**Background**

Our school robotics team builds one robot a year for the 2025 FRC game and its off-season events. We need a competition robot that drives itself, picks plastic pipes off the floor, and hangs them on upright branches. Matches last two and a half minutes, about ten a day, with hard knocks from other robots. It need not climb.

**Goals**

- Take a pipe lying on the floor, including one lying crosswise, without the driver lining it up.
- Place pipes on branches whose tips stand about 800 to 1829 mm above the floor.
- Carry one pipe: 114 mm across, 302 mm long, up to 0.8 kg.
- Drive at 3.5 m/s or more in any direction, without turning the robot first.
- Rise from stowed to the top branch in 1.5 s or less.
- Change the battery in under two minutes.

**Constraints**

- One robot a year.
- At the start: no taller than 1067 mm, frame outline no longer than 3048 mm round, everything inside that frame except the bumper.
- In play, nothing may reach more than 457 mm beyond the frame.
- At most 52.2 kg without battery and bumper.
- A padded bumper runs unbroken round all four sides, comes off without tools, and measures no more than 960 mm either way.
- Supply: one sealed 12 V, 18 Ah battery, 181 x 167 x 76 mm and 5.8 kg, through a 120 A main breaker and a 20-channel hub with at most 40 A a channel.
- The event's robot controller and radio must be carried. The main breaker's stop button must be within reach.
- Indoor use on carpet. Students must be able to replace a damaged piece between matches.

# The design

**Reach against the frame**

Two limits pull against each other: 1829 mm up, and no more than 457 mm out. I try a single long arm first. With its pivot 1000 mm high, just under the height limit, it needs 829 mm to reach the top branch. As it swings through level from the middle of a 710 mm frame it stands 829 - 355 = 474 mm outside. That breaks the rule before I count the pipe.

So the pivot has to rise. One carriage running in fixed uprights 985 mm tall gains only 985 - 700 - 16 = 269 mm. From a pivot at 880 mm, with 665 mm of arm down to the pipe's centre, that gives 1814 mm, still short. I add a moving stage. The stage travels 727 mm and the carriage 543 mm, of which 215 mm is above its starting place. The pivot then reaches 880 + 727 + 215 = 1822 mm, and the pipe's centre 2487 mm with the arm upright. The branches can be approached with the arm slanting, as they need.

With the arm level, the far corner of a held pipe is about 743 mm from the pivot, or 390 mm beyond the frame. The pivot axis stands square to the elevator's front, so the arm swings across it and scores over the side away from the intake.

**Driving in any direction**

Fixed wheels on each side would need fewer motors, but the robot would have to turn before each sideways correction at a branch. I use four steered wheels, 100 mm across, one at each corner.

Drive gearing is 48/12 x 17/31 x 45/15 = 6.58:1. At 6000 rpm that is 4.8 m/s free, and about 4.1 m/s at 85 % of it. A wheel slips at roughly 60 kg x 9.81 / 4 x 1.1 x 0.05 m = 8 N m. The motor gives 0.9 x 6.58 x 2.3 = 13.6 N m at its current limit, so the tyre slips before the motor stalls.

Steering is 18.75:1 through one gear pair and a toothed belt, and gives 13.5 N m at 40 A. Scrubbing a loaded tyre on the spot takes about 150 N x 1.1 x 10 mm = 1.6 N m. I hold the steering driver to 40 A for the sake of the 16-tooth pulley.

The steering pulley's spigot sits in one thin 90 x 106 x 8 mm bearing, and the wheel runs up into a pocket in the pulley. That keeps the module low. The centre gear is coaxial with the steering, so steering also turns the drive motor. Software must correct for this.

**Lift and arm**

Uprights, stage and carriage are 50 x 25 x 2 mm 6061 box tube with cam followers in bolted blocks. At full height the stage's roller lines are still 153 to 173 mm apart, because the long head blocks stop it there. With 0.15 mm of play at each roller, the top can lean a few millimetres.

I allow 12 kg for stage, carriage, arm and pipe, which is 118 N. Two motors at 3:1 on 40-tooth, 3 mm pulleys move the belts 40 mm a turn. Together they give 0.9 x 2 x 0.8 x 2π / 0.040 = 226 N at 40 A, and 650 N at the limit. The spare 108 N accelerates 12 kg at 9 m/s². At 2 m/s the 942 mm rise takes about 0.7 s.

The model has no lift brake. Holding takes about 118/226 x 40 = 21 A in each motor, and with power off the lift sinks. That can crush a hand once the stop button is pressed, so a safe stop is missed. Before release the lift gears must get a spring-applied brake that closes without power, on a pinion of its own, as the lift shafts lie only 25 mm above the pan. On a 12-tooth pinion it has to hold 118 x 0.040 / 2π = 0.75 N m, so I look for 1.5 N m. Which brake the event allows, its bearings and its room behind the gearbox, beside the main leads, have still to be worked out.

The arm has three spur stages, 64:1, for 46 N m at 40 A. Taking 3.3 kg of arm at half a metre and the pipe at 0.665 m, it needs 16 + 5 = 21 N m. Nothing holds it with power off, nor a half-raised intake. Their motors need such brakes too, for over 21 / 64 = 0.33 and 15 / 27.5 = 0.55 N m. The hub turns in two thin 110 mm bearings and has a 102 mm bore, so the claw's leads pass through the pivot. The arm is a 50 mm carbon tube. Sleeves through it keep the bolts from crushing it.

The claw motor sits above the pivot, where it partly balances the arm. A belt inside the tube drives two counter-rotating shafts with soft wheels. They squeeze the pipe by 5 to 7 mm a side against an arch of 58 mm radius. At 2:1 they have 1.4 N m, or 38 N at the rim against 8 N of pipe.

**From the floor over an unbroken bumper**

The bumper can't have a gap, so the intake folds out over it. It swings 148° on two cheeks. Two rows hold 15 soft star wheels, and the front row bites 14 mm into a pipe on the floor. Below them a fast roller on rocking arms, pulled in by latex tubing, can give way 13°, or 57 mm. The stars sweep at most 345 mm beyond the frame.

Swinging takes about 6.5 kg x 9.81 x 0.23 m = 15 N m. The drive gives 0.9 x 27.5 x 0.8 = 19.8 N m at 40 A. A post, not the gears, carries the lowered intake. The stars turn at 1500 rpm free. I estimate that their long 12 mm shafts whirl near 2000 rpm, so I don't gear them faster.

Behind the bumper, two upright funnel rollers stand 300 mm apart, about a pipe's length. A crosswise pipe can hardly rest on both, so one end is drawn in first. The feed rollers leave 112 mm for a 114 mm pipe and push it into a cradle under the claw.

**What a one-off asks of the pieces**

For one robot I want no tooling. Most plates are laser-cut 6061, with bearing seats bored in one set-up. Tubes are sawn and drilled. Intake sides, claw and cradle are routed polycarbonate, which bends and springs back when hit. The larger spur gears are 7075; the small ones and the bevels are steel. Only a few odd shapes, such as the button box, top camera mount and indexer pulleys, are printed. Motors, bearings, belts, soft wheels and all electronics but one small button board are bought. Many pieces share 5.2 mm holes, M5 screws and 12 mm hexagon shafts, so spares are simple.

**Power and leads**

There are sixteen motors, thirteen large and three small, each on its own 40 A channel. All at full load would far exceed 120 A, so software must share the current. Leads climb the near upright and follow the carriage in a cable chain. The battery lies opposite the elevator to balance it. The main breaker stands behind the elevator, clear of the arm.

**Building and servicing it**

Pan and rails come first. Then the elevator goes in as a unit, followed by sills, wheel modules, electronics, indexer, struts, intake and arm. Bumper and battery go on last. A short sill behind the elevator unbolts to let a key reach the lift gearbox. The rivet nuts for gussets and cheeks are set before any bolt crosses the tube beside them, as a nut is longer until it is set.

**Check against the brief**

- Floor pickup: to be tested. I estimate it needs a friction of about 0.6 between pipe and rollers, and would fail at 0.4. This is the weakest spot. If the measured friction is under 0.6, the rollers need a grippier cover.
- Branches from 800 to 1829 mm: met for height. With the arm 30° above level, the pipe's lower end gets up to 1822 + 665 / 2 - 151 x 0.87 - 57 / 2 = 1995 mm. With the arm level and the lift at its start, it is at 880 - 151 = 729 mm. Release angles are to be tested.
- Pipe of 0.8 kg: met, with 46 N m for 21 at the arm, 226 N for 118 at the lift and 38 N for 8 at the claw.
- 3.5 m/s in any direction: met, about 4.1 m/s.
- Rise in 1.5 s: to be tested. The lift alone takes about 0.7 s by calculation, and part of the arm's swing comes on top.
- Battery change: one strap and one plug, to be timed.
- One a year: met, with no tooling.
- Starting height: met, about 1025 mm over the leads, of 1067.
- Frame outline: met, about 730 mm each way over pads and screw heads, 2920 mm round, of 3048. The folded intake stays inside.
- Reach: met, 390 mm of 457 at worst.
- Mass: to be tested. I count 45 kg, plus 6 kg of battery and 9 kg of bumper. To be weighed early, since wire and screws eat such margins.
- Bumper: met, 870 mm square, under 960, and unbroken, held by eight wing screws.
- Controller, radio and stop: met. The stop button stands 80 mm below the bumper's top and 133 mm in from its face.
- Supply: fitted as asked, with 16 of 20 channels used by motors. The software that shares 120 A isn't shown yet. At 120 A a match would take 120 x 2.5 / 60 = 5 Ah, to be checked on the battery's discharge curve.
- Hard knocks: not shown. The load of one on rails, wheel forks and elevator has still to be worked out.
- Carpet: the tyres' grip, taken as 1.1, is to be measured.
- Safe stop: missed, as the lift sinks and the arm and intake can fall with power off.
- Repair between matches: mostly screws. Riveted gussets and cheeks would have to be drilled out, so they hang on 52 M5 screws in flush rivet nuts, which weigh about 0.2 kg more. The set nuts reach 9 mm into the tubes, and the bolts that cross there begin at 10 mm. Pan, deck, cradle rails, indexer roof, home switch, strut lugs and the brackets of the lower cameras, lamp, radio and cable chain are still riveted and must be drilled out. Changing one of these is to be timed; if it takes too long, it needs rivet nuts too.

Besides the unbraked lift, arm and intake, another risk remains. With the lift up I estimate the centre of mass at 0.53 m, over wheels 0.288 m from the middle. The robot tips at about half a g, and the tyres can pull more. So whenever the lift is raised, software must hold acceleration and braking to 0.25 g, or 2.5 m/s², about half of what tips it. A hard knock with the lift up can still tip it. That stays open: I must work out how hard a knock it stands, and how low the lift must stay while it drives.

design.py (build123d, millimetres) builds the pieces and their assembly, and ends with product, the parts list, where each made piece names the folder of its shop programs. Its other words: bodies: what moves as one, the first standing still; joins: how the copies of a body hold; joints: a tree, each at 0 in the pose drawn; stops: copies that meet at the end of a range; couples: gears, screws, belts and cables; rolls: how it runs on the floor; springs: their two ends; cables: drawn only; order: each copy with the way it comes from, and how far; show: about six seconds of the product at work; along: threaded on before the wire is fixed; yearly: how many are made in a year; spec: the ratings, loads, sizes and flows of such a product; drives: what moves each axis; tools: tool points with their payload. Part 1 of 6:

FILE: design.py
"""FRC competition robot: four swerve modules, a two-stage belt elevator, a carbon arm with a wheeled claw, and a star-wheel intake."""
from contextlib import contextmanager
from functools import cache
from math import acos, asin, atan2, cos, degrees, dist, hypot, pi, radians, sin, sqrt, tan

from build123d import *


# ---------------------------------------------------------------- Sizes: stock and standard parts
NARROW, WIDE, WALL = 25, 50, 2
HOLE_PITCH, TUBE_HOLE = 12.5, 5.2
PLATE, GUSSET = 6, 3
CLEAR = {3: 3.4, 4: 4.5, 5: 5.5, 6: 6.6}
NO_10, NO_10_HEAD = 4.83, 9.2  # the motors are tapped #10-32 UNF
THREAD_PITCH = {3: 0.5, 4: 0.7, NO_10: 0.794, 5: 0.8, 6: 1.0, 16: 1.0, 22: 1.5}
HEX, HEX_BORE = 12, 12.1
SPACER_D, SPACER_BORE = 17, 14  # sleeve over a hexagon shaft
STANDOFF_D = 10
ANGLE_LEG, ANGLE_L, ANGLE_HOLE, ANGLE_SCREWS = 35, 40, 23.5, (-11, 11)
LEAD_IN, RING_EDGE, SLIP = 0.4, 0.3, 0.03  # the chamfer of a shaft or seat and of a bearing ring; the play of a sliding fit
BEARING_D, BEARING_W, FLANGE_D, FLANGE_W, RACE_D = 28, 8, 30.5, 2, 18
RACE_H = BEARING_W - PLATE  # both rings stand this far out of a plate, on the flange's side
SHIM = 1  # DIN 988, between an inner ring and a gear, pulley or wheel
SMALL_BORE, SMALL_D, SMALL_W, SMALL_RACE = 8, 16, 5, 10.6  # 688
PRESS, K5_FIT, M5_FIT = 0.02, 0.006, 0.012  # interference of a bearing in its seat, and on shafts of those grades
BEARING_SEAT, SMALL_SEAT = BEARING_D - PRESS, SMALL_D - PRESS / 2
THIN_W = 8  # width and depth of the thin-section bearings
FINE, COARSE, PRESSURE_ANGLE, BACKLASH = 1.25, 2, 20, 0.15
GEAR_W, PINION_TEETH = 10, 12
BELT_PITCH, BELT_W, BELT_T, PITCH_LINE, GROOVE_D = 5, 9, 1.6, 0.57, 3.1  # HTD 5M
PULLEY_W, PULLEY_RIM = 14, 2
WIDE_BELT_W, WIDE_PULLEY_W = 15, 19  # GT3 5M, behind a gear stage
MOTOR_D = {"X60": 60, "X44": 44}
MOTOR_PCD = {"X60": 50.8, "X44": 35}
MOTOR_L, MOTOR_CAP, PILOT_D, PILOT_H, MOTOR_THREAD = 75, 24, 19, 2, 9
ENCODER_W, ENCODER_PCD = 14, 42  # through-bore encoders
MOTOR_SHAFT, SHAFT_L, SHAFT_FLAT = 8, 25, 0.6  # the spline is drawn as a flat of that depth
COLLAR_D, COLLAR_H, STACK_TOP = 12, 4, 26  # a motor's end screw clamps what is on its shaft against the collar
MOTOR_RATED, MOTOR_PEAK, MOTOR_RPM = {"X60": 0.8, "X44": 0.6}, {"X60": 2.3, "X44": 1.2}, {"X60": 6000, "X44": 7500}  # N m at 40 A and at the current limit
ALU, HARD_ALU, STEEL, PC, POM, PETG = "aluminium 6061-T6", "aluminium 7075-T6", "alloy steel 42CrMo4", "PC", "acetal (POM)", "PETG"
BRIGHT, BLACK, SLATE = "aluminium", "black plastic", "#30343a plastic"  # on gears and sleeves a finish named paint is the colour of their anodising
ON_BASE = (Align.CENTER, Align.CENTER, Align.MIN)
UNDER = (Align.CENTER, Align.CENTER, Align.MAX)


def polar(radius, angle, centre=(0, 0)):
    return centre[0] + radius * cos(radians(angle)), centre[1] + radius * sin(radians(angle))


def heading(a, b):
    return degrees(atan2(b[1] - a[1], b[0] - a[0]))


def centres(teeth, other, module=FINE):
    return module * (teeth + other) / 2


def apex(a, from_a, b, from_b):
    """The point at these distances from a and b, on the left of the way from a to b."""
    span = dist(a, b)
    return polar(from_a, heading(a, b) + degrees(acos((from_a**2 + span**2 - from_b**2) / (2 * from_a * span))), a)


def circle_of(count, diameter, first=0, centre=(0, 0)):
    return [polar(diameter / 2, first + 360 * k / count, centre) for k in range(count)]


def both(points):
    """The points and their mirror images in x."""
    return [(side * x, y) for x, y in points for side in (-1, 1)]


def symmetric(half):
    """A whole outline from its right half, given from the bottom up."""
    return [*half, *((-x, *rest) for x, *rest in reversed(half) if x)]


def row(first, last, pitch=HOLE_PITCH):
    return [first + pitch * k for k in range(int((last - first) / pitch + 1.001))]


def pulley_radius(teeth, pitch=BELT_PITCH):
    return teeth * pitch / (2 * pi) - PITCH_LINE * pitch / BELT_PITCH


def belt_length(teeth, other, span):
    lean = asin((teeth - other) * BELT_PITCH / (2 * pi * span))
    return 2 * span * cos(lean) + BELT_PITCH * ((teeth + other) / 2 + (teeth - other) * lean / pi)


def belt_span(teeth, other, length):
    """The centres at which a stock belt of that length is taut."""
    span = length / 2
    for _ in range(20):
        span += (length - belt_length(teeth, other, span)) / 2
    return round(span, 2)

# ---------------------------------------------------------------- Sizes: chassis
FRAME = 710
RAIL_Z, PAN_T = 35, 2
RAIL_TOP, RAIL_LINE, RAIL_INSIDE = RAIL_Z + WIDE, (FRAME - NARROW) / 2, FRAME / 2 - NARROW
RAIL_HALF = 243
MODULE_BOLTS = (200, 225)  # along a rail, from its middle
STEER_XY = 288
CHEEK_SCREWS = [(x, z) for x in (112.5, 162.5, 212.5) for z in (-HOLE_PITCH, HOLE_PITCH)]
CROSS_X = 137.5
TOWER_Y = 200  # front face of the elevator
TOWER_MID, TOWER_BACK = TOWER_Y + WIDE / 2, TOWER_Y + WIDE
SILL_END, STUB_START = TOWER_Y - 12, TOWER_BACK + 13
CROSS_TOP, CROSS_START, CROSS_END = 143, -322, TOWER_Y - 16
POST_ROWS, FOOT_ROWS = (-312.5, -287.5), (162.5, 175)  # where gussets tie sill and cross rail
SILL_LEVELS, CROSS_LEVEL = (RAIL_Z + HOLE_PITCH, RAIL_TOP - HOLE_PITCH), CROSS_TOP - NARROW / 2
STUB_Y = 300
PAN_RIVETS = [(x, side * RAIL_LINE) for x in (-125, 0, 125) for side in (-1, 1)] + [(side * RAIL_LINE, y) for y in (-125, 0, 125) for side in (-1, 1)] + both([(CROSS_X, y) for y in (-262.5, -50, 137.5)])
TEE_HALF, TEE_STEM = 35, 65  # the gussets that bolt sills and stubs to the frame rails
TEE_BOLTS = [*both([(2 * HOLE_PITCH, 0)]), (0, 30), (0, 55)]
TEES = [Pos(x, side * RAIL_LINE) * Rot(0, 0, 90 + 90 * side) for x in (-CROSS_X, CROSS_X) for side in (-1, 1)]
POST_SCREWS = [(POST_ROWS[0], SILL_LEVELS[0]), (POST_ROWS[1], SILL_LEVELS[1]), *((y, CROSS_LEVEL) for y in POST_ROWS)]
FOOT_SCREWS = [(FOOT_ROWS[0], SILL_LEVELS[0]), (FOOT_ROWS[1], SILL_LEVELS[1]), (FOOT_ROWS[0], CROSS_LEVEL), (FOOT_ROWS[1], CROSS_LEVEL)]
STUB_BOLT, FOOT_GUSSET_TOP = (STUB_Y, SILL_LEVELS[1]), 200  # a stub unbolts, to give a key room at the lift gearbox
RIVET_ROWS = (TOWER_MID - 15, TOWER_MID + 15)  # on the uprights, beside the belts
TOWER_SCREWS = [(y, z) for y in RIVET_ROWS for z in (105, 145, 185)]
# ---------------------------------------------------------------- Sizes: swerve module, about its steering axis, with +x and +y toward the robot's middle
WHEEL_D, WHEEL_W, TREAD_T = 100, 38, 5
AXLE_D, WHEEL_BEARING_D, WHEEL_RACE, WHEEL_BOSS, WHEEL_WEB, BEVEL_PCD = 10, 19, 12.9, 26, (9, 14), 35  # 6800 bearings
FORK_GAP, FORK_T, FORK_SCREW_X = 52, 8, 20
TURRET_BORE = 90  # thin-section bearing 90 x 106 x 8
TURRET_SEAT, WHEEL_SEAT = TURRET_BORE + 2 * THIN_W - PRESS, WHEEL_BEARING_D - PRESS
MAIN_T = 10
MAIN_TOP = RAIL_TOP + MAIN_T
TURRET_TOP, STEER_BELT_Z, WHEEL_ROOF, FORK_SCREW_Z = 113, 105.5, 103, 107
TURRET_BELT_FOOT = STEER_BELT_Z - WIDE_BELT_W / 2 - 0.5
MOTOR_PLATE_Z, TOP_PLATE_Z = 126, 154
UPPER_GEAR_Z, STEER_GEAR_Z, LOWER_GEAR_Z, MODULE_GEAR_W = 143, 134, 115, 8
IDLER_TEETH, CENTRE_TEETH, SUN_TEETH, PLANET_TEETH, BEVEL_TEETH = 52, 48, 31, 17, (15, 45)
STEER_TEETH, TURRET_TEETH, LAY_TEETH = 60, 60, 16  # a gear and two pulleys
STEER_SPAN = belt_span(TURRET_TEETH, LAY_TEETH, 340)
BEVEL_FACE, CENTRE_TOP, CENTRE_WAIST = 8, UPPER_GEAR_Z + MODULE_GEAR_W, 22
PLANET_Y = centres(SUN_TEETH, PLANET_TEETH)
STEER_MOTOR = (96, -6)
STEER_HUB = apex((0, 0), STEER_SPAN, STEER_MOTOR, centres(STEER_TEETH, PINION_TEETH))
DRIVE_MOTOR, DRIVE_HUB = STEER_MOTOR[::-1], apex((0, 0), centres(IDLER_TEETH, CENTRE_TEETH), STEER_MOTOR, centres(IDLER_TEETH, PINION_TEETH))[::-1]
MODULE_POSTS = [(50, -32), (57, 69), (-32, 50)]
SPIGOT_D, SPIGOT_DEPTH, SPIGOT_POSTS = 8, 3, MODULE_POSTS[::2]  # two posts line up the bearings of motor plate and top plate
MOTOR_CLOCK = 61  # of the steering motor's screws
TIE_SCREWS = [polar(MOTOR_PCD["X60"] / 2, MOTOR_CLOCK, STEER_MOTOR)[::way] for way in (1, -1)]
SHORT_SCREWS = [polar(MOTOR_PCD["X60"] / 2, MOTOR_CLOCK + 180, STEER_MOTOR)[::way] for way in (1, -1)]
RAIL_SCREWS = [(STEER_XY - along, STEER_XY - RAIL_LINE)[::way] for along in MODULE_BOLTS for way in (1, -1)]
KEEPER_SCREWS, KEEPER_D = circle_of(3, TURRET_BORE + 2 * THIN_W + 7, 105), 12  # their washers lap the main bearing's outer ring
LUG_SCREWS = [(-54, -23), (-54, -48)]
FORK_SCREWS = both([(FORK_SCREW_X, side * (FORK_GAP + FORK_T) / 2) for side in (-1, 1)])
ENCODER_SCREWS = circle_of(2, 24, 135)
STEER_RATIO = STEER_TEETH / PINION_TEETH * TURRET_TEETH / LAY_TEETH
WHEEL_RATIO = CENTRE_TEETH / PINION_TEETH * PLANET_TEETH / SUN_TEETH * BEVEL_TEETH[1] / BEVEL_TEETH[0]
# ---------------------------------------------------------------- Sizes: elevator
TUBE_GAP = 4  # a lift belt runs in it
UPRIGHT_X = CROSS_X
STAGE_X = UPRIGHT_X - NARROW - TUBE_GAP
CARRIAGE_X = STAGE_X - NARROW - TUBE_GAP
TOWER_HALF = UPRIGHT_X + NARROW / 2
UPRIGHT_TOP, STAGE_FOOT, STAGE_TOP = 985, 101, 1010
STAGE_BAR_Z, STAGE_BAR_T = 103, 10
ROLLER_D, ROLLER_W, ROLLER_STUD, ROLLER_SHANK, ROLLER_PLAY = 13, 9, 13, 5.5, 0.15  # CF5 cam followers; the stud is plain next to the roller
BLOCK_T, BLOCK_BACK, BLOCK_NOSE, BLOCK_BOLTS, BLOCK_L, LONG_BLOCK_L = 12, 10, 16, (18, 40), 48, 109
IDLER_D, IDLER_W, IDLER_LIP_D, IDLER_LIP = 19, 20, 20.6, 2  # flanged rollers on two 688 bearings
LIFT_BELT_W, LIFT_BELT_T, LIFT_PITCH = 15, 2.4, 3  # GT3 3M with glass cords, which bends either way round the idlers
IDLER_OFF = NARROW / 2 + TUBE_GAP / 2 - (IDLER_D + LIFT_BELT_T) / 2  # from a tube's middle toward the gap
FOOT_IDLER_Z, HEAD_IDLER_Z, STAGE_IDLERS_Z, FOOT_BOLT_Z = 52, 915, (170, 945), 76
BELT_WINDOW = (22, 32)
PLUG_L, PLUG_EDGE, PLUG_SCREW, PLUG_PIN = 30, 1, 14, (4, 23)
BRIDGE_Y, BRIDGE_Z, TRUSS_Y, TRUSS_T = 324.5, 980, (276, 310), 8
HEAD_SCREWS, HEAD_T = [(y, z) for y in (*RIVET_ROWS, TOWER_MID) for z in (975, 948)], 6
STOP_Z, STOP_SCREW_Z, LIFT_PAD = 931, 966, (16, 12, BLOCK_T)  # the carriage lifts the stage by four such pads
STOP_X = CARRIAGE_X + 0.5 - (STAGE_X - IDLER_OFF)  # a stop's inner edge, from its screws
BUFFER_D, BUFFER_H, BUFFER_X = 20, 45, 45
PAD_L, PAD_T, FOOT_PAD_X = 20, 6, 113
GROMMET_AT, GROMMET_D = (100, 63), 20  # for the main leads
LIFT_TEETH, LIFT_PULLEY_TEETH, LIFT_PULLEY_W, LIFT_SHAFT_Z, LIFT_MOTOR_Z = 36, 40, 24, 60, 66
LIFT_SHAFT_X = centres(LIFT_TEETH, LIFT_TEETH) / 2
LIFT_MOTOR_X = LIFT_SHAFT_X + sqrt(centres(LIFT_TEETH, PINION_TEETH)**2 - (LIFT_MOTOR_Z - LIFT_SHAFT_Z)**2)
FOOT_BOLTS = both([(UPRIGHT_X - IDLER_OFF, FOOT_IDLER_Z), (UPRIGHT_X, FOOT_BOLT_Z)])
STAGE_TRAVEL = UPRIGHT_TOP - LONG_BLOCK_L - STAGE_FOOT - BLOCK_L
LUG_Z = {-1: 520, 1: 690}
LUG_RIVETS = {-1: (-36, -12, 12, 36), 1: (-20, 20)}  # four steel rivets in each lug
FOOT_T, FOOT_EYE, FAR_FOOT_Y = 12, 20, -250
STRUT_D, STRUT_BORE, STRUT_END, EYE_W, EYE_REACH = 16, 13, 45, 12, 24
STRUTS = {"Long": (Vector(TOWER_HALF - EYE_W / 2, TOWER_Y - 26, LUG_Z[1]), Vector(CROSS_X + (FOOT_T + EYE_W) / 2, FAR_FOOT_Y, CROSS_TOP + FOOT_EYE)),
          "Short": (Vector(-TOWER_HALF - 6, TOWER_BACK + PLATE + EYE_W / 2, LUG_Z[-1]), Vector((LUG_SCREWS[0][1] + LUG_SCREWS[1][1]) / 2 - STEER_XY, STEER_XY - LUG_SCREWS[0][0] + (FOOT_T + EYE_W) / 2, MAIN_TOP + FOOT_EYE))}
TIE_X = 143  # of the rivets in the uprights' backs
LAMP_Z, LAMP_RIVETS, RADIO_Z, TOP_CAMERA = 668, (14, 32), 775, (226, 992)
LONG_LUG_RIVETS, RADIO_RIVETS = [(y, LUG_Z[1] + z) for y in RIVET_ROWS for z in LUG_RIVETS[1]], [(y, RADIO_Z) for y in RIVET_ROWS]
UPRIGHT_RIVETS = {-1: [(RIVET_ROWS[1], LAMP_Z - drop) for drop in LAMP_RIVETS], 1: LONG_LUG_RIVETS + RADIO_RIVETS}
SWITCH_Z, SWITCH_SIZE, SWITCH_EARS = 546, (12, 16, 19), (-16, 16)  # the lift's home switch, on the far upright's back
BACK_RIVETS = {-1: [LUG_Z[-1] + z for z in LUG_RIVETS[-1]], 1: [SWITCH_Z + z for z in SWITCH_EARS]}

# ---------------------------------------------------------------- Sizes: carriage, in x and z
CARRIAGE_FOOT, CARRIAGE_HEAD = 486, 700
PLATE_FOOT, CARRIAGE_IDLER_Z = 590, 620
CARRIAGE_BOLTS = both([(CARRIAGE_X, 598), (CARRIAGE_X + IDLER_OFF, CARRIAGE_IDLER_Z), (CARRIAGE_X, 642)])
SPOOL_D, SPOOL_Z = 25, 632
SPOOL_FLATS, FLATS_W, SPOOL_NECK, SPOOL_CLOCK = 18, 8, 14, (300, 240)
CLAMP_SIZE, CLAMP_SCREWS, BELT_BACK, TOOTH_GAP = (12, 32, 3), (-12, 12), 1.2, (2, 1.1)  # the clamp on a belt's end
SPOOLS = both([(17.5, SPOOL_Z), (50, SPOOL_Z)])
PIVOT_Z, PIVOT_BORE, HUB_BORE, HOUSING_D, HOUSING_PCD, HUB_PCD, HUB_FLANGE, HUB_TAIL = 880, 110, 102, 140, 133, 122, 132, 10.5
HUB_SPIGOT, SPIGOT_PLAY, SPIGOT_L, PLATE_HALF = 106, 0.12, 4, 78
DOWEL_D, DOWEL_L, DOWEL_SLOT, HOUSING_DOWELS = 2.5, 10, 3.5, circle_of(2, HOUSING_PCD)  # a hole and a slot in each plate set the arm gear's centres
ARM_GEAR_TEETH, ARM_PINION_TEETH, BIG_TEETH, SMALL_TEETH, ARM_GEAR_T, ARM_GEAR_Y = 100, 14, 44, 18, 8, 178
ARM_PINION_Z = PIVOT_Z - centres(ARM_GEAR_TEETH, ARM_PINION_TEETH, COARSE)
ARM_LAY_Z = ARM_PINION_Z - centres(BIG_TEETH, SMALL_TEETH)
ARM_MOTOR_Z = ARM_LAY_Z - centres(BIG_TEETH, PINION_TEETH)
ARM_RATIO = ARM_GEAR_TEETH / ARM_PINION_TEETH * BIG_TEETH / SMALL_TEETH * BIG_TEETH / PINION_TEETH
ARM_POSTS, ARM_POST_L = both([(40, 672), (40, 711)]), 15  # the motor stands on an inner plate, so that it passes the bridge
CHAIN_BOLTS = [(26, TOWER_MID + y) for y in (-12, 12)]
ARM_ENCODER_SCREWS = circle_of(2, ENCODER_PCD, 0, (0, ARM_PINION_Z))
HOUSING_SCREWS = circle_of(4, HOUSING_PCD, 45)
HUB_SCREWS = [polar(HUB_PCD / 2, 90 * k + side * 17) for k in range(4) for side in (-1, 1)]
CARRIAGE_TRAVEL = [STAGE_BAR_Z + STAGE_BAR_T + BUFFER_H - CARRIAGE_FOOT, STOP_Z - CARRIAGE_HEAD - BLOCK_NOSE]
MEMBER_HALF = CARRIAGE_X - NARROW / 2
# ---------------------------------------------------------------- Sizes: arm and claw, in y and z
ARM_TUBE, ARM_WALL, ARM_CANT = 50, 1.5, 12.5
CLAW_INPUT = (-6, 389)


def on_arm(along, across=0):
    """A point up the arm from the claw's input shaft, and across it toward the elevator."""
    return polar(across, -ARM_CANT, polar(along, 90 - ARM_CANT, CLAW_INPUT))


ARM_HALF, ARM_SPAN, TUBE_ENDS = ARM_TUBE / 2, belt_span(24, PINION_TEETH, 1260), (30, 555)
CLAW_MOTOR = on_arm(ARM_SPAN)
BESIDE = (ARM_TUBE + STANDOFF_D) / 2
SHOULDER_POSTS = [on_arm(s, -BESIDE) for s in (545, 452, 360)] + [on_arm(s, BESIDE) for s in (500, 370)]
CLAW_POSTS = [on_arm(85, -BESIDE), on_arm(45, -BESIDE), on_arm(75, BESIDE), (-90, 302), (72, 300)]
TUBE_BOLTS = (60, 400, 500)
MOUNT_DEPTH, MOUNT_H, MOUNT_SCREW = 17, 26, (10, 8)
MOUNT_Z = HUB_SCREWS[2][1]
MOUNT_SCREWS = [(ARM_GEAR_Y - MOUNT_SCREW[0], PIVOT_Z + side * MOUNT_Z + z) for side in (-1, 1) for z in (-MOUNT_SCREW[1], MOUNT_SCREW[1])]
CLAW_TEETH = 36
CLAW_REVERSE = polar(centres(CLAW_TEETH, CLAW_TEETH), 238, CLAW_INPUT)
FRONT_SPAN, REAR_SPAN = belt_span(16, 16, 375), belt_span(16, 16, 495)
CLAW_SHAFTS = {"front": polar(FRONT_SPAN, 245, CLAW_REVERSE), "rear": polar(REAR_SPAN, 296, CLAW_INPUT)}
PIPE_SEAT, ARCH_R = (-2, 215), 58  # the arch stops a pipe of 114.3 just past the line of the shafts, where the wheels still squeeze it by 6 a side
GREEN_D, GREEN_W, BLUE_D, BLUE_W = 76, 25, 51, 14
CLAW_SENSOR, SENSOR_LEAD = (6, 318), (6, 342)
WHEEL_WASHER = (25, 6.4, 1.5)
# ---------------------------------------------------------------- Sizes: intake, in x and z; widths count from the middle toward the viewer
INTAKE_PIVOT, INTAKE_SWING, RING_TEETH = (316, 328), 148, 70
CHEEK_W, INNER_CHEEK_W, SIDE_W, KICKER_W, IDLER_PLATE_W = FRAME / 2, 296, 314, 305, 269  # inner faces of the plates
SWING_TEETH = (36, 24)
SWING_SPAN, ROW_SPAN, KICKER_SPAN = belt_span(*SWING_TEETH, 360), belt_span(16, 16, 425), belt_span(24, 24, 625)
SWING_PINION = polar(centres(RING_TEETH, ARM_PINION_TEETH, COARSE), 154, INTAKE_PIVOT)
SWING_LAY = polar(SWING_SPAN, -79, SWING_PINION)
SWING_MOTOR = polar(centres(BIG_TEETH, PINION_TEETH), 200, SWING_LAY)  # well behind the funnel's mouth
SWING_RATIO = RING_TEETH / ARM_PINION_TEETH * SWING_TEETH[0] / SWING_TEETH[1] * BIG_TEETH / PINION_TEETH
SIDE_FOOT, PIVOT_FLANGE_D, IDLE_TEETH = 366, 76, 21
SIDE_HEEL = (347, 397), (322, 503)  # the edge that the deployed intake rests on


def deployed(point):
    return polar(dist(INTAKE_PIVOT, point), heading(INTAKE_PIVOT, point) - INTAKE_SWING, INTAKE_PIVOT)


HEEL_POST = deployed(polar(STANDOFF_D / 2, heading(*SIDE_HEEL) - 90, polar(24, heading(*SIDE_HEEL), SIDE_HEEL[0])))
CHEEK_POSTS = [(205, 205), HEEL_POST, (198, SIDE_FOOT - STANDOFF_D / 2)]  # the intake rests on the second when it is down, and on the last when it is stowed
LOWER_ROW = (194, 442)
UPPER_ROW, KICKER_HINGE, KICKER_LINE = polar(ROW_SPAN, 98, LOWER_ROW), polar(centres(BIG_TEETH, SMALL_TEETH), -32, LOWER_ROW), 76


def on_kicker(along, across=0):
    """A point up the kicker arm from its hinge, and across it away from the stars."""
    return polar(across, KICKER_LINE - 90, polar(along, KICKER_LINE, KICKER_HINGE))


KICKER = on_kicker(KICKER_SPAN)
KICKER_FLOAT, STOP_RADIUS = 13, 85
KICKER_STOP = polar(STOP_RADIUS, KICKER_LINE - 3, KICKER_HINGE)
KICKER_BAR, BAR_LINE, BAR_W, BAR_T = on_kicker(KICKER_SPAN - 40, 8), KICKER_LINE + 12, 30, 10  # it lies behind the roller and within its belt, out of the pipe's way
BAR_SCREWS = circle_of(2, 18, BAR_LINE, KICKER_BAR)
IDLER_POSTS = [(260, 397), (182, 402)]
RING_SCREWS = circle_of(3, 60, 110)
SPRING_POSTS, SPRING_W, LATEX_D = [(182, 586), on_kicker(222, -8)], 326, 8
ROLLER_TEETH = 60  # it keeps the long star shafts under their whirling speed
ROLLER_SPAN, ROLLER_LINE = belt_span(ROLLER_TEETH, PINION_TEETH, 390), -67
ROLLER_MOTOR = polar(ROLLER_SPAN, ROLLER_LINE, LOWER_ROW)  # near the pivot, above the pipe's way
STAR_D, STAR_T, STAR_FINGERS, STAR_COUNT, STAR_PITCH = 127, 12, 8, 10, 54
STARS_HALF = ((STAR_COUNT - 1) * STAR_PITCH + STAR_T) // 2
STAR_PLACES, LAST_STAR = row(STAR_T / 2 - STARS_HALF, STARS_HALF, STAR_PITCH), -176
LOWER_STARS, UPPER_STARS = [LAST_STAR, *STAR_PLACES[2:5], *STAR_PLACES[6:]], [LAST_STAR, *STAR_PLACES[4:]]  # both rows end short of the elevator, and leave the strut a gap
ROW_CLOCK = 6, 39
KICKER_TUBE_D, KICKER_TUBE_WALL, WRAP_D, WRAP_PITCH, KICKER_HUB_L = 30, 1.5, 34, 14, 20
KICKER_L = 2 * (KICKER_W - 3) - PULLEY_W
# ---------------------------------------------------------------- Sizes: indexer and cradle, for the bank at +y
INDEX_TEETH, INDEX_PULLEY_W = 42, 20
INDEX_SPAN, FUNNEL_SPAN = belt_span(INDEX_TEETH, PINION_TEETH, 320), belt_span(16, 16, 390)
FEED_ROLLER = (188, 81)
FUNNEL_ROLLER = polar(FUNNEL_SPAN, 26.5, FEED_ROLLER)  # the two stand a pipe's length apart: a crosswise pipe can't lie on both, so one end is drawn in first
INDEX_MOTOR = polar(INDEX_SPAN, 90, FEED_ROLLER)
INDEX_POSTS = [(170, 128), (222, 146), (262, 160)]  # all stand behind the rollers, out of the pipe's way
DECK_TOP, BANK_Z, INDEX_ROLLER_D, INDEX_ROLLER_L, INDEX_ROLLER_RISE = CROSS_TOP + PLATE, 296, 50, 116, 14
ROOF_RIVETS = [(234, 112), (250, 104)]
DECK_RIVETS = both([(CROSS_X, y) for y in (-87.5, 87.5)])
CRADLE_HALF, CRADLE_SENSOR, CRADLE_END = 100, (-100, 52), -175  # a pipe against the backstop ends 12 short of the long strut
BACKSTOP, BACKSTOP_SINK, BACKSTOP_BOLT = (60, 90), (8, 2.5), (CRADLE_END - PLATE - ANGLE_HOLE, 0)  # its screws are sunk, so that a rising pipe slides past them
CRADLE_RAIL_Y, CRADLE_RAIL_X, CRADLE_RAIL_T = 42, (-80, 60, 100), 12  # the rails flare toward the indexer
CRADLE_RIVETS = [(x, CRADLE_RAIL_Y) for x in (-65, 50)]
GUIDE_POSTS, GUIDE_RISE, GUIDE_EDGE = [(84, 73), (114, 77)], 41, ((75, 58.5), (158, 70))  # the guides turn the pipe's nose into the cradle


def paired(points):
    return [(x, side * y) for x, y in points for side in (-1, 1)]
# ---------------------------------------------------------------- Sizes: electrics
BATTERY, BATTERY_AT = (167, 181, 76), (-36, -238.5)  # 12 V 18 Ah, lying on its side
BATTERY_TOP, BATTERY_END, BATTERY_BACK = RAIL_Z + BATTERY[2], BATTERY_AT[0] + BATTERY[0] / 2, BATTERY_AT[1] + BATTERY[1] / 2
STRAP_Y, STRAP_W, STRAP_T = -254, 25, 1.5
STRAP_SLOTS = [(BATTERY_AT[0] + side * (BATTERY[0] + STRAP_T) / 2, STRAP_Y) for side in (-1, 1)]
BATTERY_STOP = (-92, BATTERY_BACK + ANGLE_HOLE)
FLOOR_UNITS = {"Power hub": ((0, -12), (111, 226, 28)), "Robot controller": ((-254, -42), (143, 146, 32)), "Vision computer": ((-222, 90), (62, 100, 16)),
               "Main breaker": ((-78, 302), (74, 48, 30)), "Gyro": ((240, -40), (45, 45, 13)), "CAN adapter": ((240, 40), (40, 62, 18))}  # centre and size
STUD_X = 26  # the main breaker stands behind the elevator, where a hand reaches it clear of the arm
MODULE_AT, MODULE_SIZE, MODULE_RISE = (97, -252), (44, 70, 20), 39
MODULE_FEET = circle_of(2, 50, 90, MODULE_AT)
HUB_CHANNELS = row(-92, 70, 18)
COVER_SCREWS = both([(45, -45), (45, 45)])
PLUG_AT, PLUG_TURN, PLUG_HALF = (28, -163), -33, (42, 37, 16)
BRACKET_RIVETS = [(y, CROSS_LEVEL) for y in (-175, -62.5, 37.5, 125)]
CAMERAS, CAMERA_SIZE, CAMERA_SCREWS = [(-138, 238), (160, 238)], (46, 46, 26), [(-10, 0), (10, 0)]
CAMERA_TILT, CAMERA_PAD, MOUNT_W = 15, (30, 962), 36
LAMP_AT, LAMP_LEG, LAMP_STEM, LAMP_R = (-TOWER_HALF - 21, RIVET_ROWS[1]), 40, 22, 19
RADIO_SIZE, RADIO_AT = (66, 116, 28), (235, 738)
RADIO_SCREWS = [(TOWER_BACK + 11, z) for z in (735, 785)]
BOX_SIZE, BOX_AT, BOX_WALL, BUTTON_D = (50, 56, 30), (-137.5, 132), 3, 16  # the button box, in y and z
BOARD_T, BOARD_SCREWS = 1.6, [(-20, -23), (20, -23)]
BOX_BOLTS = [(y, CROSS_LEVEL - BOX_AT[1]) for y in (-HOLE_PITCH, HOLE_PITCH)]
CHAIN_X, CHAIN_Y, CHAIN_SECTION, CHAIN_LOW, CHAIN_TOP, CHAIN_LINK = (-50, 124), 288, (20, 26), 276, 925, 30
CHAIN_RISE, CHAIN_SCREW, CHAIN_FOOT = 31, 17, 12
CHAIN_END = CARRIAGE_FOOT + NARROW + CHAIN_RISE
HANGER_RIVETS = [(CHAIN_X[0] + x, BRIDGE_Z - HOLE_PITCH) for x in (-HOLE_PITCH, HOLE_PITCH)]
TIE_MOUNTS = [(HEAD_T, 262, 968), (HEAD_T, 232, 931), (0, 213, 790), (0, 213, 270)]  # on the near gusset and upright: how far out, y and z
HANGER_Y = BRIDGE_Y - NARROW / 2 - GUSSET


def unit_screws(name, about=None):
    centre, (length, width, _) = FLOOR_UNITS[name]
    x, y = about or centre
    return [(x + side * (length / 2 - 8), y + side * (width / 2 - 8)) for side in (-1, 1)]
# ---------------------------------------------------------------- Sizes: bumper
BUMPER_IN, BUMPER_OUT, BUMPER_FOOT, BUMPER_TOP, CLOTH, BOARD = 366, 435, 12, 160, 1, 25
BUMPER_EDGE, PLEAT_H, PLEAT_R, PLEAT_FAN = 27, 2.5, 8, (10, 45, 80)
BOARD_IN, BOARD_OUT, BOARD_H = BUMPER_IN + CLOTH, BUMPER_IN + CLOTH + BOARD, BUMPER_TOP - CLOTH - BUMPER_FOOT
FOAM_W, CORNER_FOAM_H = BUMPER_OUT - CLOTH - BOARD_OUT, 126  # the cloth's pleat is tucked in above a corner's foam
CORNER_T, CORNER_START, CORNER_SCREWS = 2, 291, (305, 330, 355)
CLOTH_SCREWS, CLOTH_SCREW_Z = row(-275, 275, 50), 135
BRACKET_AT, NUT_HOLE, NUT_FLANGE = 75, 7.1, 1  # the bumper lifts off as one, after eight wing screws
BRACKET_FOOT = RAIL_TOP + NUT_FLANGE
WAFER_D, WAFER_L, WAFER_PILOT = 4, 20, 2.8
BACKER, BACKER_AT = (36, 46, 9), 225  # they pass a knock from the boards to the rails
BUMPER_BOLTS = [point for along in (-BRACKET_AT, BRACKET_AT) for side in (-1, 1) for point in ((along, side * RAIL_LINE), (side * RAIL_LINE, along))]


# ---------------------------------------------------------------- Sketches and features that many pieces share
def outline(corners):
    """A face through corners (x, y, radius)."""
    ends = []
    for before, (x, y, radius), after in zip(corners[-1:] + corners, corners, corners[1:] + corners[:1]):
        at = Vector(x, y)
        a, b = (Vector(*before[:2]) - at).normalized(), (Vector(*after[:2]) - at).normalized()
        half = radians(a.get_angle(b)) / 2
        back = radius / tan(half)
        ends.append((at + a * back, at + (a + b).normalized() * (radius / sin(half) - radius), at + b * back))
    edges = []
    for (start, middle, end), following in zip(ends, ends[1:] + ends[:1]):
        if (end - start).length > 1e-6:
            edges.append(Edge.make_three_point_arc(start, middle, end))
        if (following[0] - end).length > 1e-6:
            edges.append(Edge.make_line(end, following[0]))
    return upward(Face(Wire(edges)))


def upward(face):
    return face if face.normal_at().Z > 0 else -face


def laced(discs):
    """The face inside a band drawn anticlockwise round discs (x, y, radius); it bends the other way at a negative radius."""
    pairs = list(zip(discs, discs[1:] + discs[:1]))
    normals = [heading(a[:2], b[:2]) - degrees(acos((a[2] - b[2]) / dist(a[:2], b[:2]))) for a, b in pairs]
    edges = []
    for (a, b), start, end in zip(pairs, normals[-1:] + normals, normals):
        sweep = (end - start) % 360 - (360 if a[2] < 0 else 0)
        edges.append(Edge.make_three_point_arc(*(polar(a[2], start + sweep * k, a[:2]) for k in (0, 0.5, 1))))
        edges.append(Edge.make_line(polar(a[2], end, a[:2]), polar(b[2], end, b[:2])))
    return upward(Face(Wire(edges)))


def disc(centre, radius):
    return Face(Wire.make_circle(radius, Plane((*centre, 0))))


def windows(cells, rib, radius, bosses=(), within=None):
    """Cuts a window in each convex cell of the open sketch. Ribs stay between the cells, and bosses (x, y, radius) round the holes."""
    cuts = []
    for cell in cells:
        sides = list(zip(cell, cell[1:] + cell[:1]))
        turn = 90 if sum(a[0] * b[1] - a[1] * b[0] for a, b in sides) > 0 else -90
        room = outline([(x, y, 0) for x, y in cell])
        walls = [Face.make_rect(dist(a, b) + 200, 100, Plane((*polar(rib / 2 + radius - 50, heading(a, b) + turn, polar(dist(a, b) / 2, heading(a, b), a)), 0), x_dir=(b[0] - a[0], b[1] - a[1], 0), z_dir=(0, 0, 1))) for a, b in sides]
        room = Sketch([room]) - [*walls, *(disc((x, y), r + radius) for x, y, r in bosses)]
        if within and room.faces():
            room = Sketch(room.faces()) & Face(within.outer_wire().offset_2d(-rib - radius))
        cuts += [upward(Face(face.outer_wire().offset_2d(radius))) for face in (room.faces() if room else []) if face.area > 1]
    add(cuts, mode=Mode.SUBTRACT)


def zigzag(a, b, c, d, count):
    """Triangular cells between the edges a to b and c to d."""
    along = lambda p, q, k: (p[0] + (q[0] - p[0]) * k / (count + 1), p[1] + (q[1] - p[1]) * k / (count + 1))
    nodes = [along(c, d, k) if k % 2 else along(a, b, k) for k in range(count + 2)]
    return [nodes[k:k + 3] for k in range(count)]


def holes(points, diameter):
    with Locations(*points):
        Circle(diameter / 2, mode=Mode.SUBTRACT)


def hexagon(across, mode=Mode.ADD):
    RegularPolygon(across / 2, 6, major_radius=False, mode=mode)


def motor_holes(size, centre, angle):
    holes([centre], PILOT_D + 0.2)
    holes(circle_of(2, MOTOR_PCD[size], angle, centre), CLEAR[5])


def drilled(point, way, diameter, depth):
    add(Solid.make_cylinder(diameter / 2, depth, Plane(point, z_dir=way)), mode=Mode.SUBTRACT)


def tapped(point, way, size, depth):
    """A blind thread, with the core hole three pitches deeper."""
    drilled(point, way, size, depth)
    drilled(point, way, size - THREAD_PITCH[size], depth + 3 * THREAD_PITCH[size])


def seat(point, way, diameter, depth):
    """A bearing's seat, with a lead-in."""
    drilled(point, way, diameter, depth)
    add(Solid.make_cone(diameter / 2 + LEAD_IN, diameter / 2, LEAD_IN, Plane(point, z_dir=way)), mode=Mode.SUBTRACT)


def turned(profile):
    """Revolves a profile of (radius, z) about z."""
    revolve(Face(Wire.make_polygon([(r, 0, z) for r, z in profile])), Axis.Z)


def stepped(steps, start=0, bore=0):
    """The profile of a shaft from its steps (diameter, length), with a lead-in at each end."""
    profile, z = [], start
    for diameter, length in steps:
        profile += [(diameter / 2, z), (diameter / 2, z + length)]
        z += length
    first, last = profile[0][0], profile[-1][0]
    return [(bore / 2, start), (first - LEAD_IN, start), (first, start + LEAD_IN), *profile[1:-1], (last, z - LEAD_IN), (last - LEAD_IN, z), (bore / 2, z)]


def ring(outside, bore, length, start=0):
    with BuildPart() as part:
        turned([(bore / 2, start), (outside / 2, start), (outside / 2, start + length), (bore / 2, start + length)])
    return part.part


def box_tube(width, height, length, across_x=(), across_y=(), wall=WALL, hole=TUBE_HOLE):
    """A tube along z from 0, with holes (offset, z) through both walls along x and along y."""
    with BuildPart() as tube:
        with BuildSketch():
            Rectangle(width, height)
            Rectangle(width - 2 * wall, height - 2 * wall, mode=Mode.SUBTRACT)
        extrude(amount=length)
        drills = [Solid.make_cylinder(hole / 2, width, Plane((-width / 2, y, z), z_dir=(1, 0, 0))) for y, z in across_x]
        drills += [Solid.make_cylinder(hole / 2, height, Plane((x, -height / 2, z), z_dir=(0, 1, 0))) for x, z in across_y]
        if drills:
            add(Compound(drills), mode=Mode.SUBTRACT, clean=False)
    return tube.part


def wall_opening(x, points, width, height=None):
    """Cuts round holes, or windows of that height, at (y, z) through the tube's wall that lies at x."""
    for y, z in points:
        shape = outline([(a * width / 2, b * height / 2, 3.5) for a, b in ((-1, -1), (1, -1), (1, 1), (-1, 1))]) if height else disc((0, 0), width / 2)
        extrude(Plane((x, y, z), x_dir=(0, 1, 0), z_dir=(1, 0, 0)) * shape, WALL, both=True, mode=Mode.SUBTRACT)


def nut_seats(x, points):
    """Countersunk holes for flush rivet nuts at (y, z), in the tube's wall whose outer face lies at x."""
    for y, z in points:
        seat((x, y, z), X if x < 0 else -X, NUT_HOLE, WALL)


def half_tooth(teeth, module, radius, backlash=BACKLASH):
    """Half the angle that an involute tooth takes at that radius, in degrees."""
    involute = lambda a: tan(a) - a
    base = module * teeth / 2 * cos(radians(PRESSURE_ANGLE))
    return degrees((pi * module / 2 - backlash) / (module * teeth) + involute(radians(PRESSURE_ANGLE)) - involute(acos(min(base / radius, 1))))


def gear_face(teeth, module=FINE):
    """A spur gear's outline, with a tooth on +x."""
    pitch = module * teeth / 2
    root, tip = pitch - 1.25 * module, pitch + module
    foot = max(root, pitch * cos(radians(PRESSURE_ANGLE)))
    flank = [(r, half_tooth(teeth, module, r)) for r in (foot, (foot + tip) / 2, tip)]
    low, edges = flank[0][1], []
    for k in range(teeth):
        a, b = 360 * k / teeth, 360 * (k + 1) / teeth
        edges += [Edge.make_three_point_arc(*(polar(r, a + side * w) for r, w in flank)) for side in (-1, 1)]
        edges.append(Edge.make_line(polar(tip, a - flank[2][1]), polar(tip, a + flank[2][1])))
        edges.append(Edge.make_line(polar(root, a + low), polar(root, b - low)))
        if foot > root:
            edges += [Edge.make_line(polar(root, a + side * low), polar(foot, a + side * low)) for side in (-1, 1)]
    return upward(Face(Wire(edges)))


def pulley_face(teeth, pitch=BELT_PITCH):
    """The toothed section of a pulley for a round-toothed belt."""
    radius, groove, edges = pulley_radius(teeth, pitch), GROOVE_D * pitch / BELT_PITCH, []
    half = degrees(asin(groove / 2 / radius))
    for k in range(teeth):
        a, b = 360 * k / teeth, 360 * (k + 1) / teeth
        edges.append(Edge.make_three_point_arc(polar(radius, a - half), polar(radius - 0.6 * groove, a), polar(radius, a + half)))
        edges.append(Edge.make_three_point_arc(polar(radius, a + half), polar(radius, (a + b) / 2), polar(radius, b - half)))
    return upward(Face(Wire(edges)))


def flatted(diameter=MOTOR_SHAFT):
    """The section of a shaft with one flat, or of its bore."""
    return (disc((0, 0), diameter / 2) - Face.make_rect(4, 10, Plane((diameter / 2 - SHAFT_FLAT + 2, 0, 0)))).faces()[0]


def hex_face(across=HEX_BORE):
    return outline([(x, y, 0) for x, y in circle_of(6, across / cos(radians(30)))])


def pulley(teeth, bore, width=PULLEY_W, pitch=BELT_PITCH, flange=1.5):
    """A flanged pulley about z = 0."""
    with BuildPart() as part:
        extrude(pulley_face(teeth, pitch), width / 2 - flange, both=True)
        with Locations((0, 0, -width / 2), (0, 0, width / 2 - flange)):
            Cylinder(pulley_radius(teeth, pitch) + PULLEY_RIM, flange, align=ON_BASE)
        extrude(bore, width, both=True, mode=Mode.SUBTRACT)
    return part.part


def belt(teeth, other, span, width):
    """A closed belt about z = 0, from a pulley at the origin to one on +x. Its teeth are left off."""
    band = lambda grown: laced([(0, 0, pulley_radius(teeth) + grown), (span, 0, pulley_radius(other) + grown)])
    with BuildPart() as part:
        extrude(band(BELT_T), width / 2, both=True)
        extrude(band(0), width / 2, both=True, mode=Mode.SUBTRACT)
    return part.part


def hex_shaft(length):
    """Hexagon bar along z from 0, chamfered and tapped at both ends."""
    edge = HEX / 2 - LEAD_IN / 2
    with BuildPart() as shaft:
        turned([(0, 0), (edge, 0), (edge + 2, 2), (edge + 2, length - 2), (edge, length), (0, length)])
        extrude(hex_face(HEX), length, mode=Mode.INTERSECT)
        if length < 40:
            drilled((0, 0, 0), (0, 0, 1), 6, length)
        else:
            tapped((0, 0, 0), (0, 0, 1), 6, 14)
            tapped((0, 0, length), (0, 0, -1), 6, 14)
    return shaft.part


def journal_shaft(span):
    """Hexagon bar of that length from z = 0, with a round journal beyond each end."""
    with BuildPart() as shaft:
        extrude(hex_face(HEX), span)
        turned(stepped([(HEX, span + 2 * BEARING_W)], -BEARING_W))
    return shaft.part


def hex_gear(teeth, module=FINE):
    with BuildPart() as gear:
        extrude(gear_face(teeth, module), GEAR_W)
        extrude(hex_face(), GEAR_W, mode=Mode.SUBTRACT)
    return gear.part


# ---------------------------------------------------------------- Standard parts
def shank(size, length, top=0):
    tip = min(0.12 * size, 0.6)
    return [(size / 2, top), (size / 2, tip - length), (size / 2 - tip, -length), (0, -length)]


def socket_screw(size, length, head, key, sink):
    with BuildPart() as screw:
        turned(head + shank(size, length, head[-1][1] if head[-1][0] > size / 2 else 0)[head[-1][0] <= size / 2:])
        with BuildSketch(Plane.XY.offset(head[0][1])):
            hexagon(key)
        extrude(amount=-sink, mode=Mode.SUBTRACT)
    return screw.part


@cache
def make_cap_screw(size, length):
    radius, key = {3: (2.75, 2.5), 4: (3.5, 3), 5: (4.25, 4), 6: (5, 5)}[size]
    return socket_screw(size, length, [(0, size), (radius - 0.08 * size, size), (radius, 0.9 * size), (radius, 0)], key, 0.55 * size)


@cache
def make_button_screw(size, length):
    radius, high, key = {3: (2.85, 1.65, 2), 4: (3.8, 2.2, 2.5), NO_10: (NO_10_HEAD / 2, 2.6, 3.2), 5: (4.75, 2.75, 3), 6: (5.25, 3.3, 4)}[size]
    return socket_screw(size, length, [(0, high), (0.42 * radius, high), (0.9 * radius, 0.4 * high), (radius, 0.15 * high), (radius, 0)], key, 0.6 * high)


@cache
def make_shaft_screw():
    """A connector screw M6x10, self-locking: its flat head of 17 covers a hexagon bore, and bears on a bearing's inner ring."""
    return socket_screw(6, 10, [(0, 2.2), (7, 2.2), (8.5, 1.4), (8.5, 0)], 4, 3)


@cache
def make_rotor_screw():
    return socket_screw(NO_10, 9.5, [(0, 2.7), (2.2, 2.7), (4.4, 1), (COLLAR_D / 2, 1), (COLLAR_D / 2, 0)], 3.2, 1.8)


@cache
def make_wing_screw():
    with BuildPart() as screw:
        turned([(0, 6.5), (4, 6.5), (5, 0), *shank(5, 16)])
        with BuildSketch(Plane.XZ):
            add(outline(symmetric([(4, 2, 0), (13, 6, 3), (13, 13, 3), (6, 13, 3), (2.5, 6, 0)])))
        extrude(amount=1.2, both=True)
    return screw.part


@cache
def make_rivet_nut():
    """M5, as set in a tube's wall, whose face is z = 0."""
    with BuildPart() as nut:
        turned([(2.5, NUT_FLANGE), (5, NUT_FLANGE), (5, 0), (3.5, 0), (3.5, -WALL), (4.5, -WALL), (4.5, -WALL - 1.5), (3.5, -WALL - 2), (3.5, -9), (2.5, -9)])
    return nut.part


@cache
def make_flush_nut():
    """M5, as set, with a small countersunk head level with the wall's face."""
    with BuildPart() as nut:
        turned([(2.5, 0), (3.5 + LEAD_IN, 0), (3.5, -LEAD_IN), (3.5, -WALL), (4.5, -WALL), (4.5, -WALL - 1.5), (3.5, -WALL - 2), (3.5, -9), (2.5, -9)])
    return nut.part


@cache
def make_lock_nut(size):
    across, body, high = {4: (7, 3.2, 5), 5: (8, 4.7, 6.2)}[size]
    with BuildPart() as nut:
        extrude(hex_face(across), body)
        turned([(0, body), (0.47 * across, body), (0.4 * across, high), (0, high)])
        drilled((0, 0, 0), (0, 0, 1), size, high)
    return nut.part


@cache
def make_rivet(grip):
    """A 5 mm blind rivet as set."""
    with BuildPart() as rivet:
        turned([(1.3, 1.4), (3, 1.2), (4.75, 0.3), (4.75, 0), (2.5, 0), (2.5, -grip), (3.2, -grip), (3.2, -grip - 2), (2.5, -grip - 3.5), (1.3, -grip - 3.5)])
    return rivet.part


@cache
def make_bearing_outer():
    """Flanged ball bearing: the flange stands on z = 0, the seat lies below."""
    with BuildPart() as part:
        turned([(RACE_D / 2 + 0.1, -PLATE), (BEARING_D / 2 - RING_EDGE, -PLATE), (BEARING_D / 2, RING_EDGE - PLATE), (BEARING_D / 2, 0), (FLANGE_D / 2, 0), (FLANGE_D / 2, FLANGE_W),
                (12, FLANGE_W), (12, FLANGE_W - 0.5), (RACE_D / 2 + 0.1, FLANGE_W - 0.5)])
    return part.part


@cache
def make_bearing_inner(hexagonal):
    with BuildPart() as part:
        add(ring(RACE_D, HEX, BEARING_W, -PLATE))
        if hexagonal:
            extrude(hex_face(), BEARING_W, both=True, mode=Mode.SUBTRACT)
    return part.part


@cache
def make_ring(outside, bore, width):
    return ring(outside, bore, width)


@cache
def make_outer_ring(outside, bore, width):
    edge = outside / 2 - RING_EDGE
    with BuildPart() as part:
        turned([(bore / 2, 0), (edge, 0), (outside / 2, RING_EDGE), (outside / 2, width - RING_EDGE), (edge, width), (bore / 2, width)])
    return part.part


@cache
def make_motor(size):
    """Brushless motor with its driver and encoder under the finned cap. Its face is z = 0, the terminals look along +y."""
    radius = MOTOR_D[size] / 2
    with BuildPart() as motor:
        turned([(0, -MOTOR_L), (radius - 2, -MOTOR_L), (radius, 2 - MOTOR_L), (radius, MOTOR_CAP - MOTOR_L - 0.5), (radius - 0.5, MOTOR_CAP - MOTOR_L), (radius, MOTOR_CAP - MOTOR_L + 0.5),
                (radius, -1), (radius - 1, 0), (PILOT_D / 2, 0), (PILOT_D / 2, PILOT_H), (0, PILOT_H)])
        with BuildSketch(Plane.XY.offset(2 - MOTOR_L)):
            with Locations((0, radius - 4)):
                RectangleRounded(26, 16, 3)
        extrude(amount=MOTOR_CAP - 4)
        with Locations((0, 0, -MOTOR_L)):
            with PolarLocations(radius, 19, 135, 270, endpoint=True):
                Box(5, 2.5, MOTOR_CAP - 6, align=ON_BASE, mode=Mode.SUBTRACT)
        drilled((0, 0, PILOT_H), (0, 0, -1), MOTOR_SHAFT + 0.1, PILOT_H + 40)
        for x, y in circle_of(4, MOTOR_PCD[size]):
            drilled((x, y, 0), (0, 0, -1), NO_10, MOTOR_THREAD)
    return motor.part


@cache
def make_motor_shaft():
    with BuildPart() as shaft:
        with Locations((0, 0, PILOT_H)):
            Cylinder(MOTOR_SHAFT / 2, PILOT_H + 39.9, align=UNDER)
        extrude(flatted(), SHAFT_L)
        add(ring(COLLAR_D, MOTOR_SHAFT / 2, COLLAR_H - PILOT_H - 0.5, PILOT_H + 0.5))
        drilled((0, 0, SHAFT_L), (0, 0, -1), NO_10, 12)
    return shaft.part


@cache
def make_pinion(teeth, play=0):
    with BuildPart() as pinion:
        extrude(gear_face(teeth), GEAR_W)
        extrude(flatted(MOTOR_SHAFT + play), GEAR_W, mode=Mode.SUBTRACT)
    return pinion.part


@cache
def make_motor_pulley():
    return pulley(PINION_TEETH, flatted(MOTOR_SHAFT + SLIP))


@cache
def make_steering_pulley():
    return pulley(LAY_TEETH, flatted(AXLE_D), WIDE_PULLEY_W)


@cache
def make_hex_pulley(teeth, width=PULLEY_W, pitch=BELT_PITCH):
    return pulley(teeth, hex_face(), width, pitch)


@cache
def make_belt(teeth, other, span, width=BELT_W):
    return belt(teeth, other, span, width)


# ---------------------------------------------------------------- Spacers and gears that the mechanisms share
@cache
def make_bolt_spacer(length):
    return ring(STANDOFF_D, STANDOFF_D - 2 * WALL, length)


@cache
def make_tapped_spacer(length):
    with BuildPart() as post:
        Cylinder(STANDOFF_D / 2, length, align=ON_BASE)
        if length < 30:
            drilled((0, 0, 0), (0, 0, 1), 5, length)
        else:
            tapped((0, 0, 0), (0, 0, 1), 5, 12)
            tapped((0, 0, length), (0, 0, -1), 5, 12)
    return post.part


@cache
def make_hex_shaft(length):
    return hex_shaft(length)


@cache
def make_journal_shaft(span):
    return journal_shaft(span)


@cache
def make_shaft_spacer(length):
    return ring(SPACER_D, SPACER_BORE, length)


@cache
def make_motor_spacer(length):
    return ring(COLLAR_D, MOTOR_SHAFT + 1, length)

@cache
def make_gear(teeth, module=FINE):
    return hex_gear(teeth, module)

# ---------------------------------------------------------------- Chassis
@cache
def make_frame_rail():
    sides = [(y, RAIL_HALF + z) for z in row(-212.5, 212.5, 2 * HOLE_PITCH) for y in (-HOLE_PITCH, HOLE_PITCH)]
    with BuildPart() as rail:
        add(box_tube(NARROW, WIDE, 2 * RAIL_HALF, sides, [(0, RAIL_HALF + z) for z in row(-225, 225)]))
        for side in (-1, 1):
            drilled((0, -WIDE / 2, RAIL_HALF + side * BRACKET_AT), Y, NUT_HOLE, WIDE)
            nut_seats(-NARROW / 2, [(z, RAIL_HALF + side * x) for x, z in CHEEK_SCREWS])
    return rail.part


@cache
def make_belly_pan():
    edge, notch, inner = FRAME / 2, RAIL_HALF, 222
    corner = [(notch, -edge, 0), (notch, -RAIL_INSIDE, 2), (inner, -RAIL_INSIDE + 20, 8), (inner, -inner, 20), (RAIL_INSIDE - 20, -inner, 8), (RAIL_INSIDE, -notch, 2), (edge, -notch, 0)]
    with BuildPart() as pan:
        with BuildSketch():
            add(outline([(*polar(hypot(x, y), heading((0, 0), (x, y)) + 90 * k), r) for k in range(4) for x, y, r in corner]))
            holes(PAN_RIVETS, TUBE_HOLE)
            holes([polar(hypot(side * x, RAIL_LINE), heading((0, 0), (side * x, RAIL_LINE)) + 90 * k) for x in MODULE_BOLTS for side in (-1, 1) for k in range(4)], CLEAR[5])
            holes([tuple(at.position)[:2] for tee in TEES for at in spots(tee, TEE_BOLTS)] + MODULE_FEET + [BATTERY_STOP], CLEAR[5])
            holes([point for name in FLOOR_UNITS for point in unit_screws(name)], CLEAR[4])
            with Locations(*STRAP_SLOTS):
                SlotOverall(STRAP_W + 5, 4, rotation=90, mode=Mode.SUBTRACT)
        extrude(amount=PAN_T)
    return pan.part


@cache
def make_sill():
    """Both walls are bored for the rivet nuts, so that it fits either side."""
    with BuildPart() as sill:
        add(box_tube(NARROW, WIDE, SILL_END + RAIL_INSIDE, [(z - RAIL_Z - WIDE / 2, RAIL_INSIDE + y) for y in POST_ROWS + FOOT_ROWS for z in SILL_LEVELS], [(0, RAIL_INSIDE + y) for y in row(-312.5, 175)]))
        for side in (-1, 1):
            nut_seats(side * NARROW / 2, [(z - RAIL_Z - WIDE / 2, RAIL_INSIDE + y) for y, z in POST_SCREWS[:2] + FOOT_SCREWS[:2]])
    return sill.part


@cache
def make_sill_stub():
    return box_tube(NARROW, WIDE, RAIL_INSIDE - STUB_START, [(z - RAIL_Z - WIDE / 2, STUB_Y - STUB_START) for z in SILL_LEVELS], [(0, y - STUB_START) for y in row(275, 312.5)])


@cache
def make_cross_rail():
    line = [(0, y - CROSS_START) for y in row(-312.5, 175)]
    with BuildPart() as rail:
        add(box_tube(NARROW, NARROW, CROSS_END - CROSS_START, line, line))
        for side in (-1, 1):
            nut_seats(side * NARROW / 2, [(0, y - CROSS_START) for y in POST_ROWS + FOOT_ROWS])
    return rail.part


@cache
def make_post_gusset():
    with BuildPart() as gusset:
        with BuildSketch():
            add(outline([(CROSS_START, RAIL_Z + 2, 4), (-275, RAIL_Z + 2, 4), (-275, CROSS_TOP, 4), (CROSS_START, CROSS_TOP, 8)]))
            holes(POST_SCREWS, CLEAR[5])
        extrude(amount=GUSSET)
    return gusset.part


@cache
def make_foot_gusset():
    with BuildPart() as gusset:
        with BuildSketch():
            add(outline([(150, RAIL_Z + 2, 4), (STUB_Y + 12, RAIL_Z + 2, 4), (STUB_Y + 12, RAIL_TOP, 8), (TOWER_BACK, FOOT_GUSSET_TOP, 8), (TOWER_Y, FOOT_GUSSET_TOP, 8), (150, CROSS_TOP, 8)]))
            holes([*FOOT_SCREWS, *TOWER_SCREWS, STUB_BOLT], CLEAR[5])
        extrude(amount=GUSSET)
    return gusset.part


@cache
def make_tee_gusset():
    half = NARROW / 2
    with BuildPart() as gusset:
        with BuildSketch():
            add(outline(symmetric([(TEE_HALF, -half, 4), (TEE_HALF, half, 4), (half, half, 4), (half, TEE_STEM, 4)])))
            holes(TEE_BOLTS, TUBE_HOLE)
        extrude(amount=GUSSET)
    return gusset.part

# ---------------------------------------------------------------- Swerve module
@cache
def make_module_main_plate():
    edge, leg = STEER_XY - FRAME / 2, STEER_XY - RAIL_INSIDE + 1
    half = [(102, edge, 4), (102, leg, 4), (62, leg, 6), (62, 28, 20)]
    with BuildPart() as plate:
        with BuildSketch():
            add(outline([(edge, edge, 6), *half, (68, 79, 9), (50, 79, 9), *((y, x, r) for x, y, r in reversed(half))]))
            holes([(0, 0)], TURRET_BORE + 2 * THIN_W - 4)
            holes(RAIL_SCREWS, CLEAR[5])
            holes(MODULE_POSTS + LUG_SCREWS, 5)
            holes(KEEPER_SCREWS, 4)
        extrude(amount=MAIN_T)
        seat((0, 0, 0), Z, TURRET_SEAT, THIN_W)
    return plate.part


@cache
def make_module_motor_plate():
    with BuildPart() as plate:
        with BuildSketch():
            add(laced([(*MODULE_POSTS[0], 8), (*STEER_MOTOR, 32), (*MODULE_POSTS[1], 12), (*DRIVE_MOTOR, 32), (*MODULE_POSTS[2], 8), (0, 0, -43)]))
            holes([STEER_MOTOR, DRIVE_MOTOR], PILOT_D + 0.2)
            holes(MODULE_POSTS + TIE_SCREWS + SHORT_SCREWS, CLEAR[5])
            holes([STEER_HUB], WHEEL_BEARING_D - 3)
            holes([DRIVE_HUB], SMALL_D - 3)
        extrude(amount=PLATE)
        seat((*STEER_HUB, PLATE), -Z, WHEEL_SEAT, SMALL_W)
        seat((*DRIVE_HUB, PLATE), -Z, SMALL_SEAT, SMALL_W)
        for x, y in SPIGOT_POSTS:
            drilled((x, y, PLATE), -Z, SPIGOT_D, SPIGOT_DEPTH)
    return plate.part
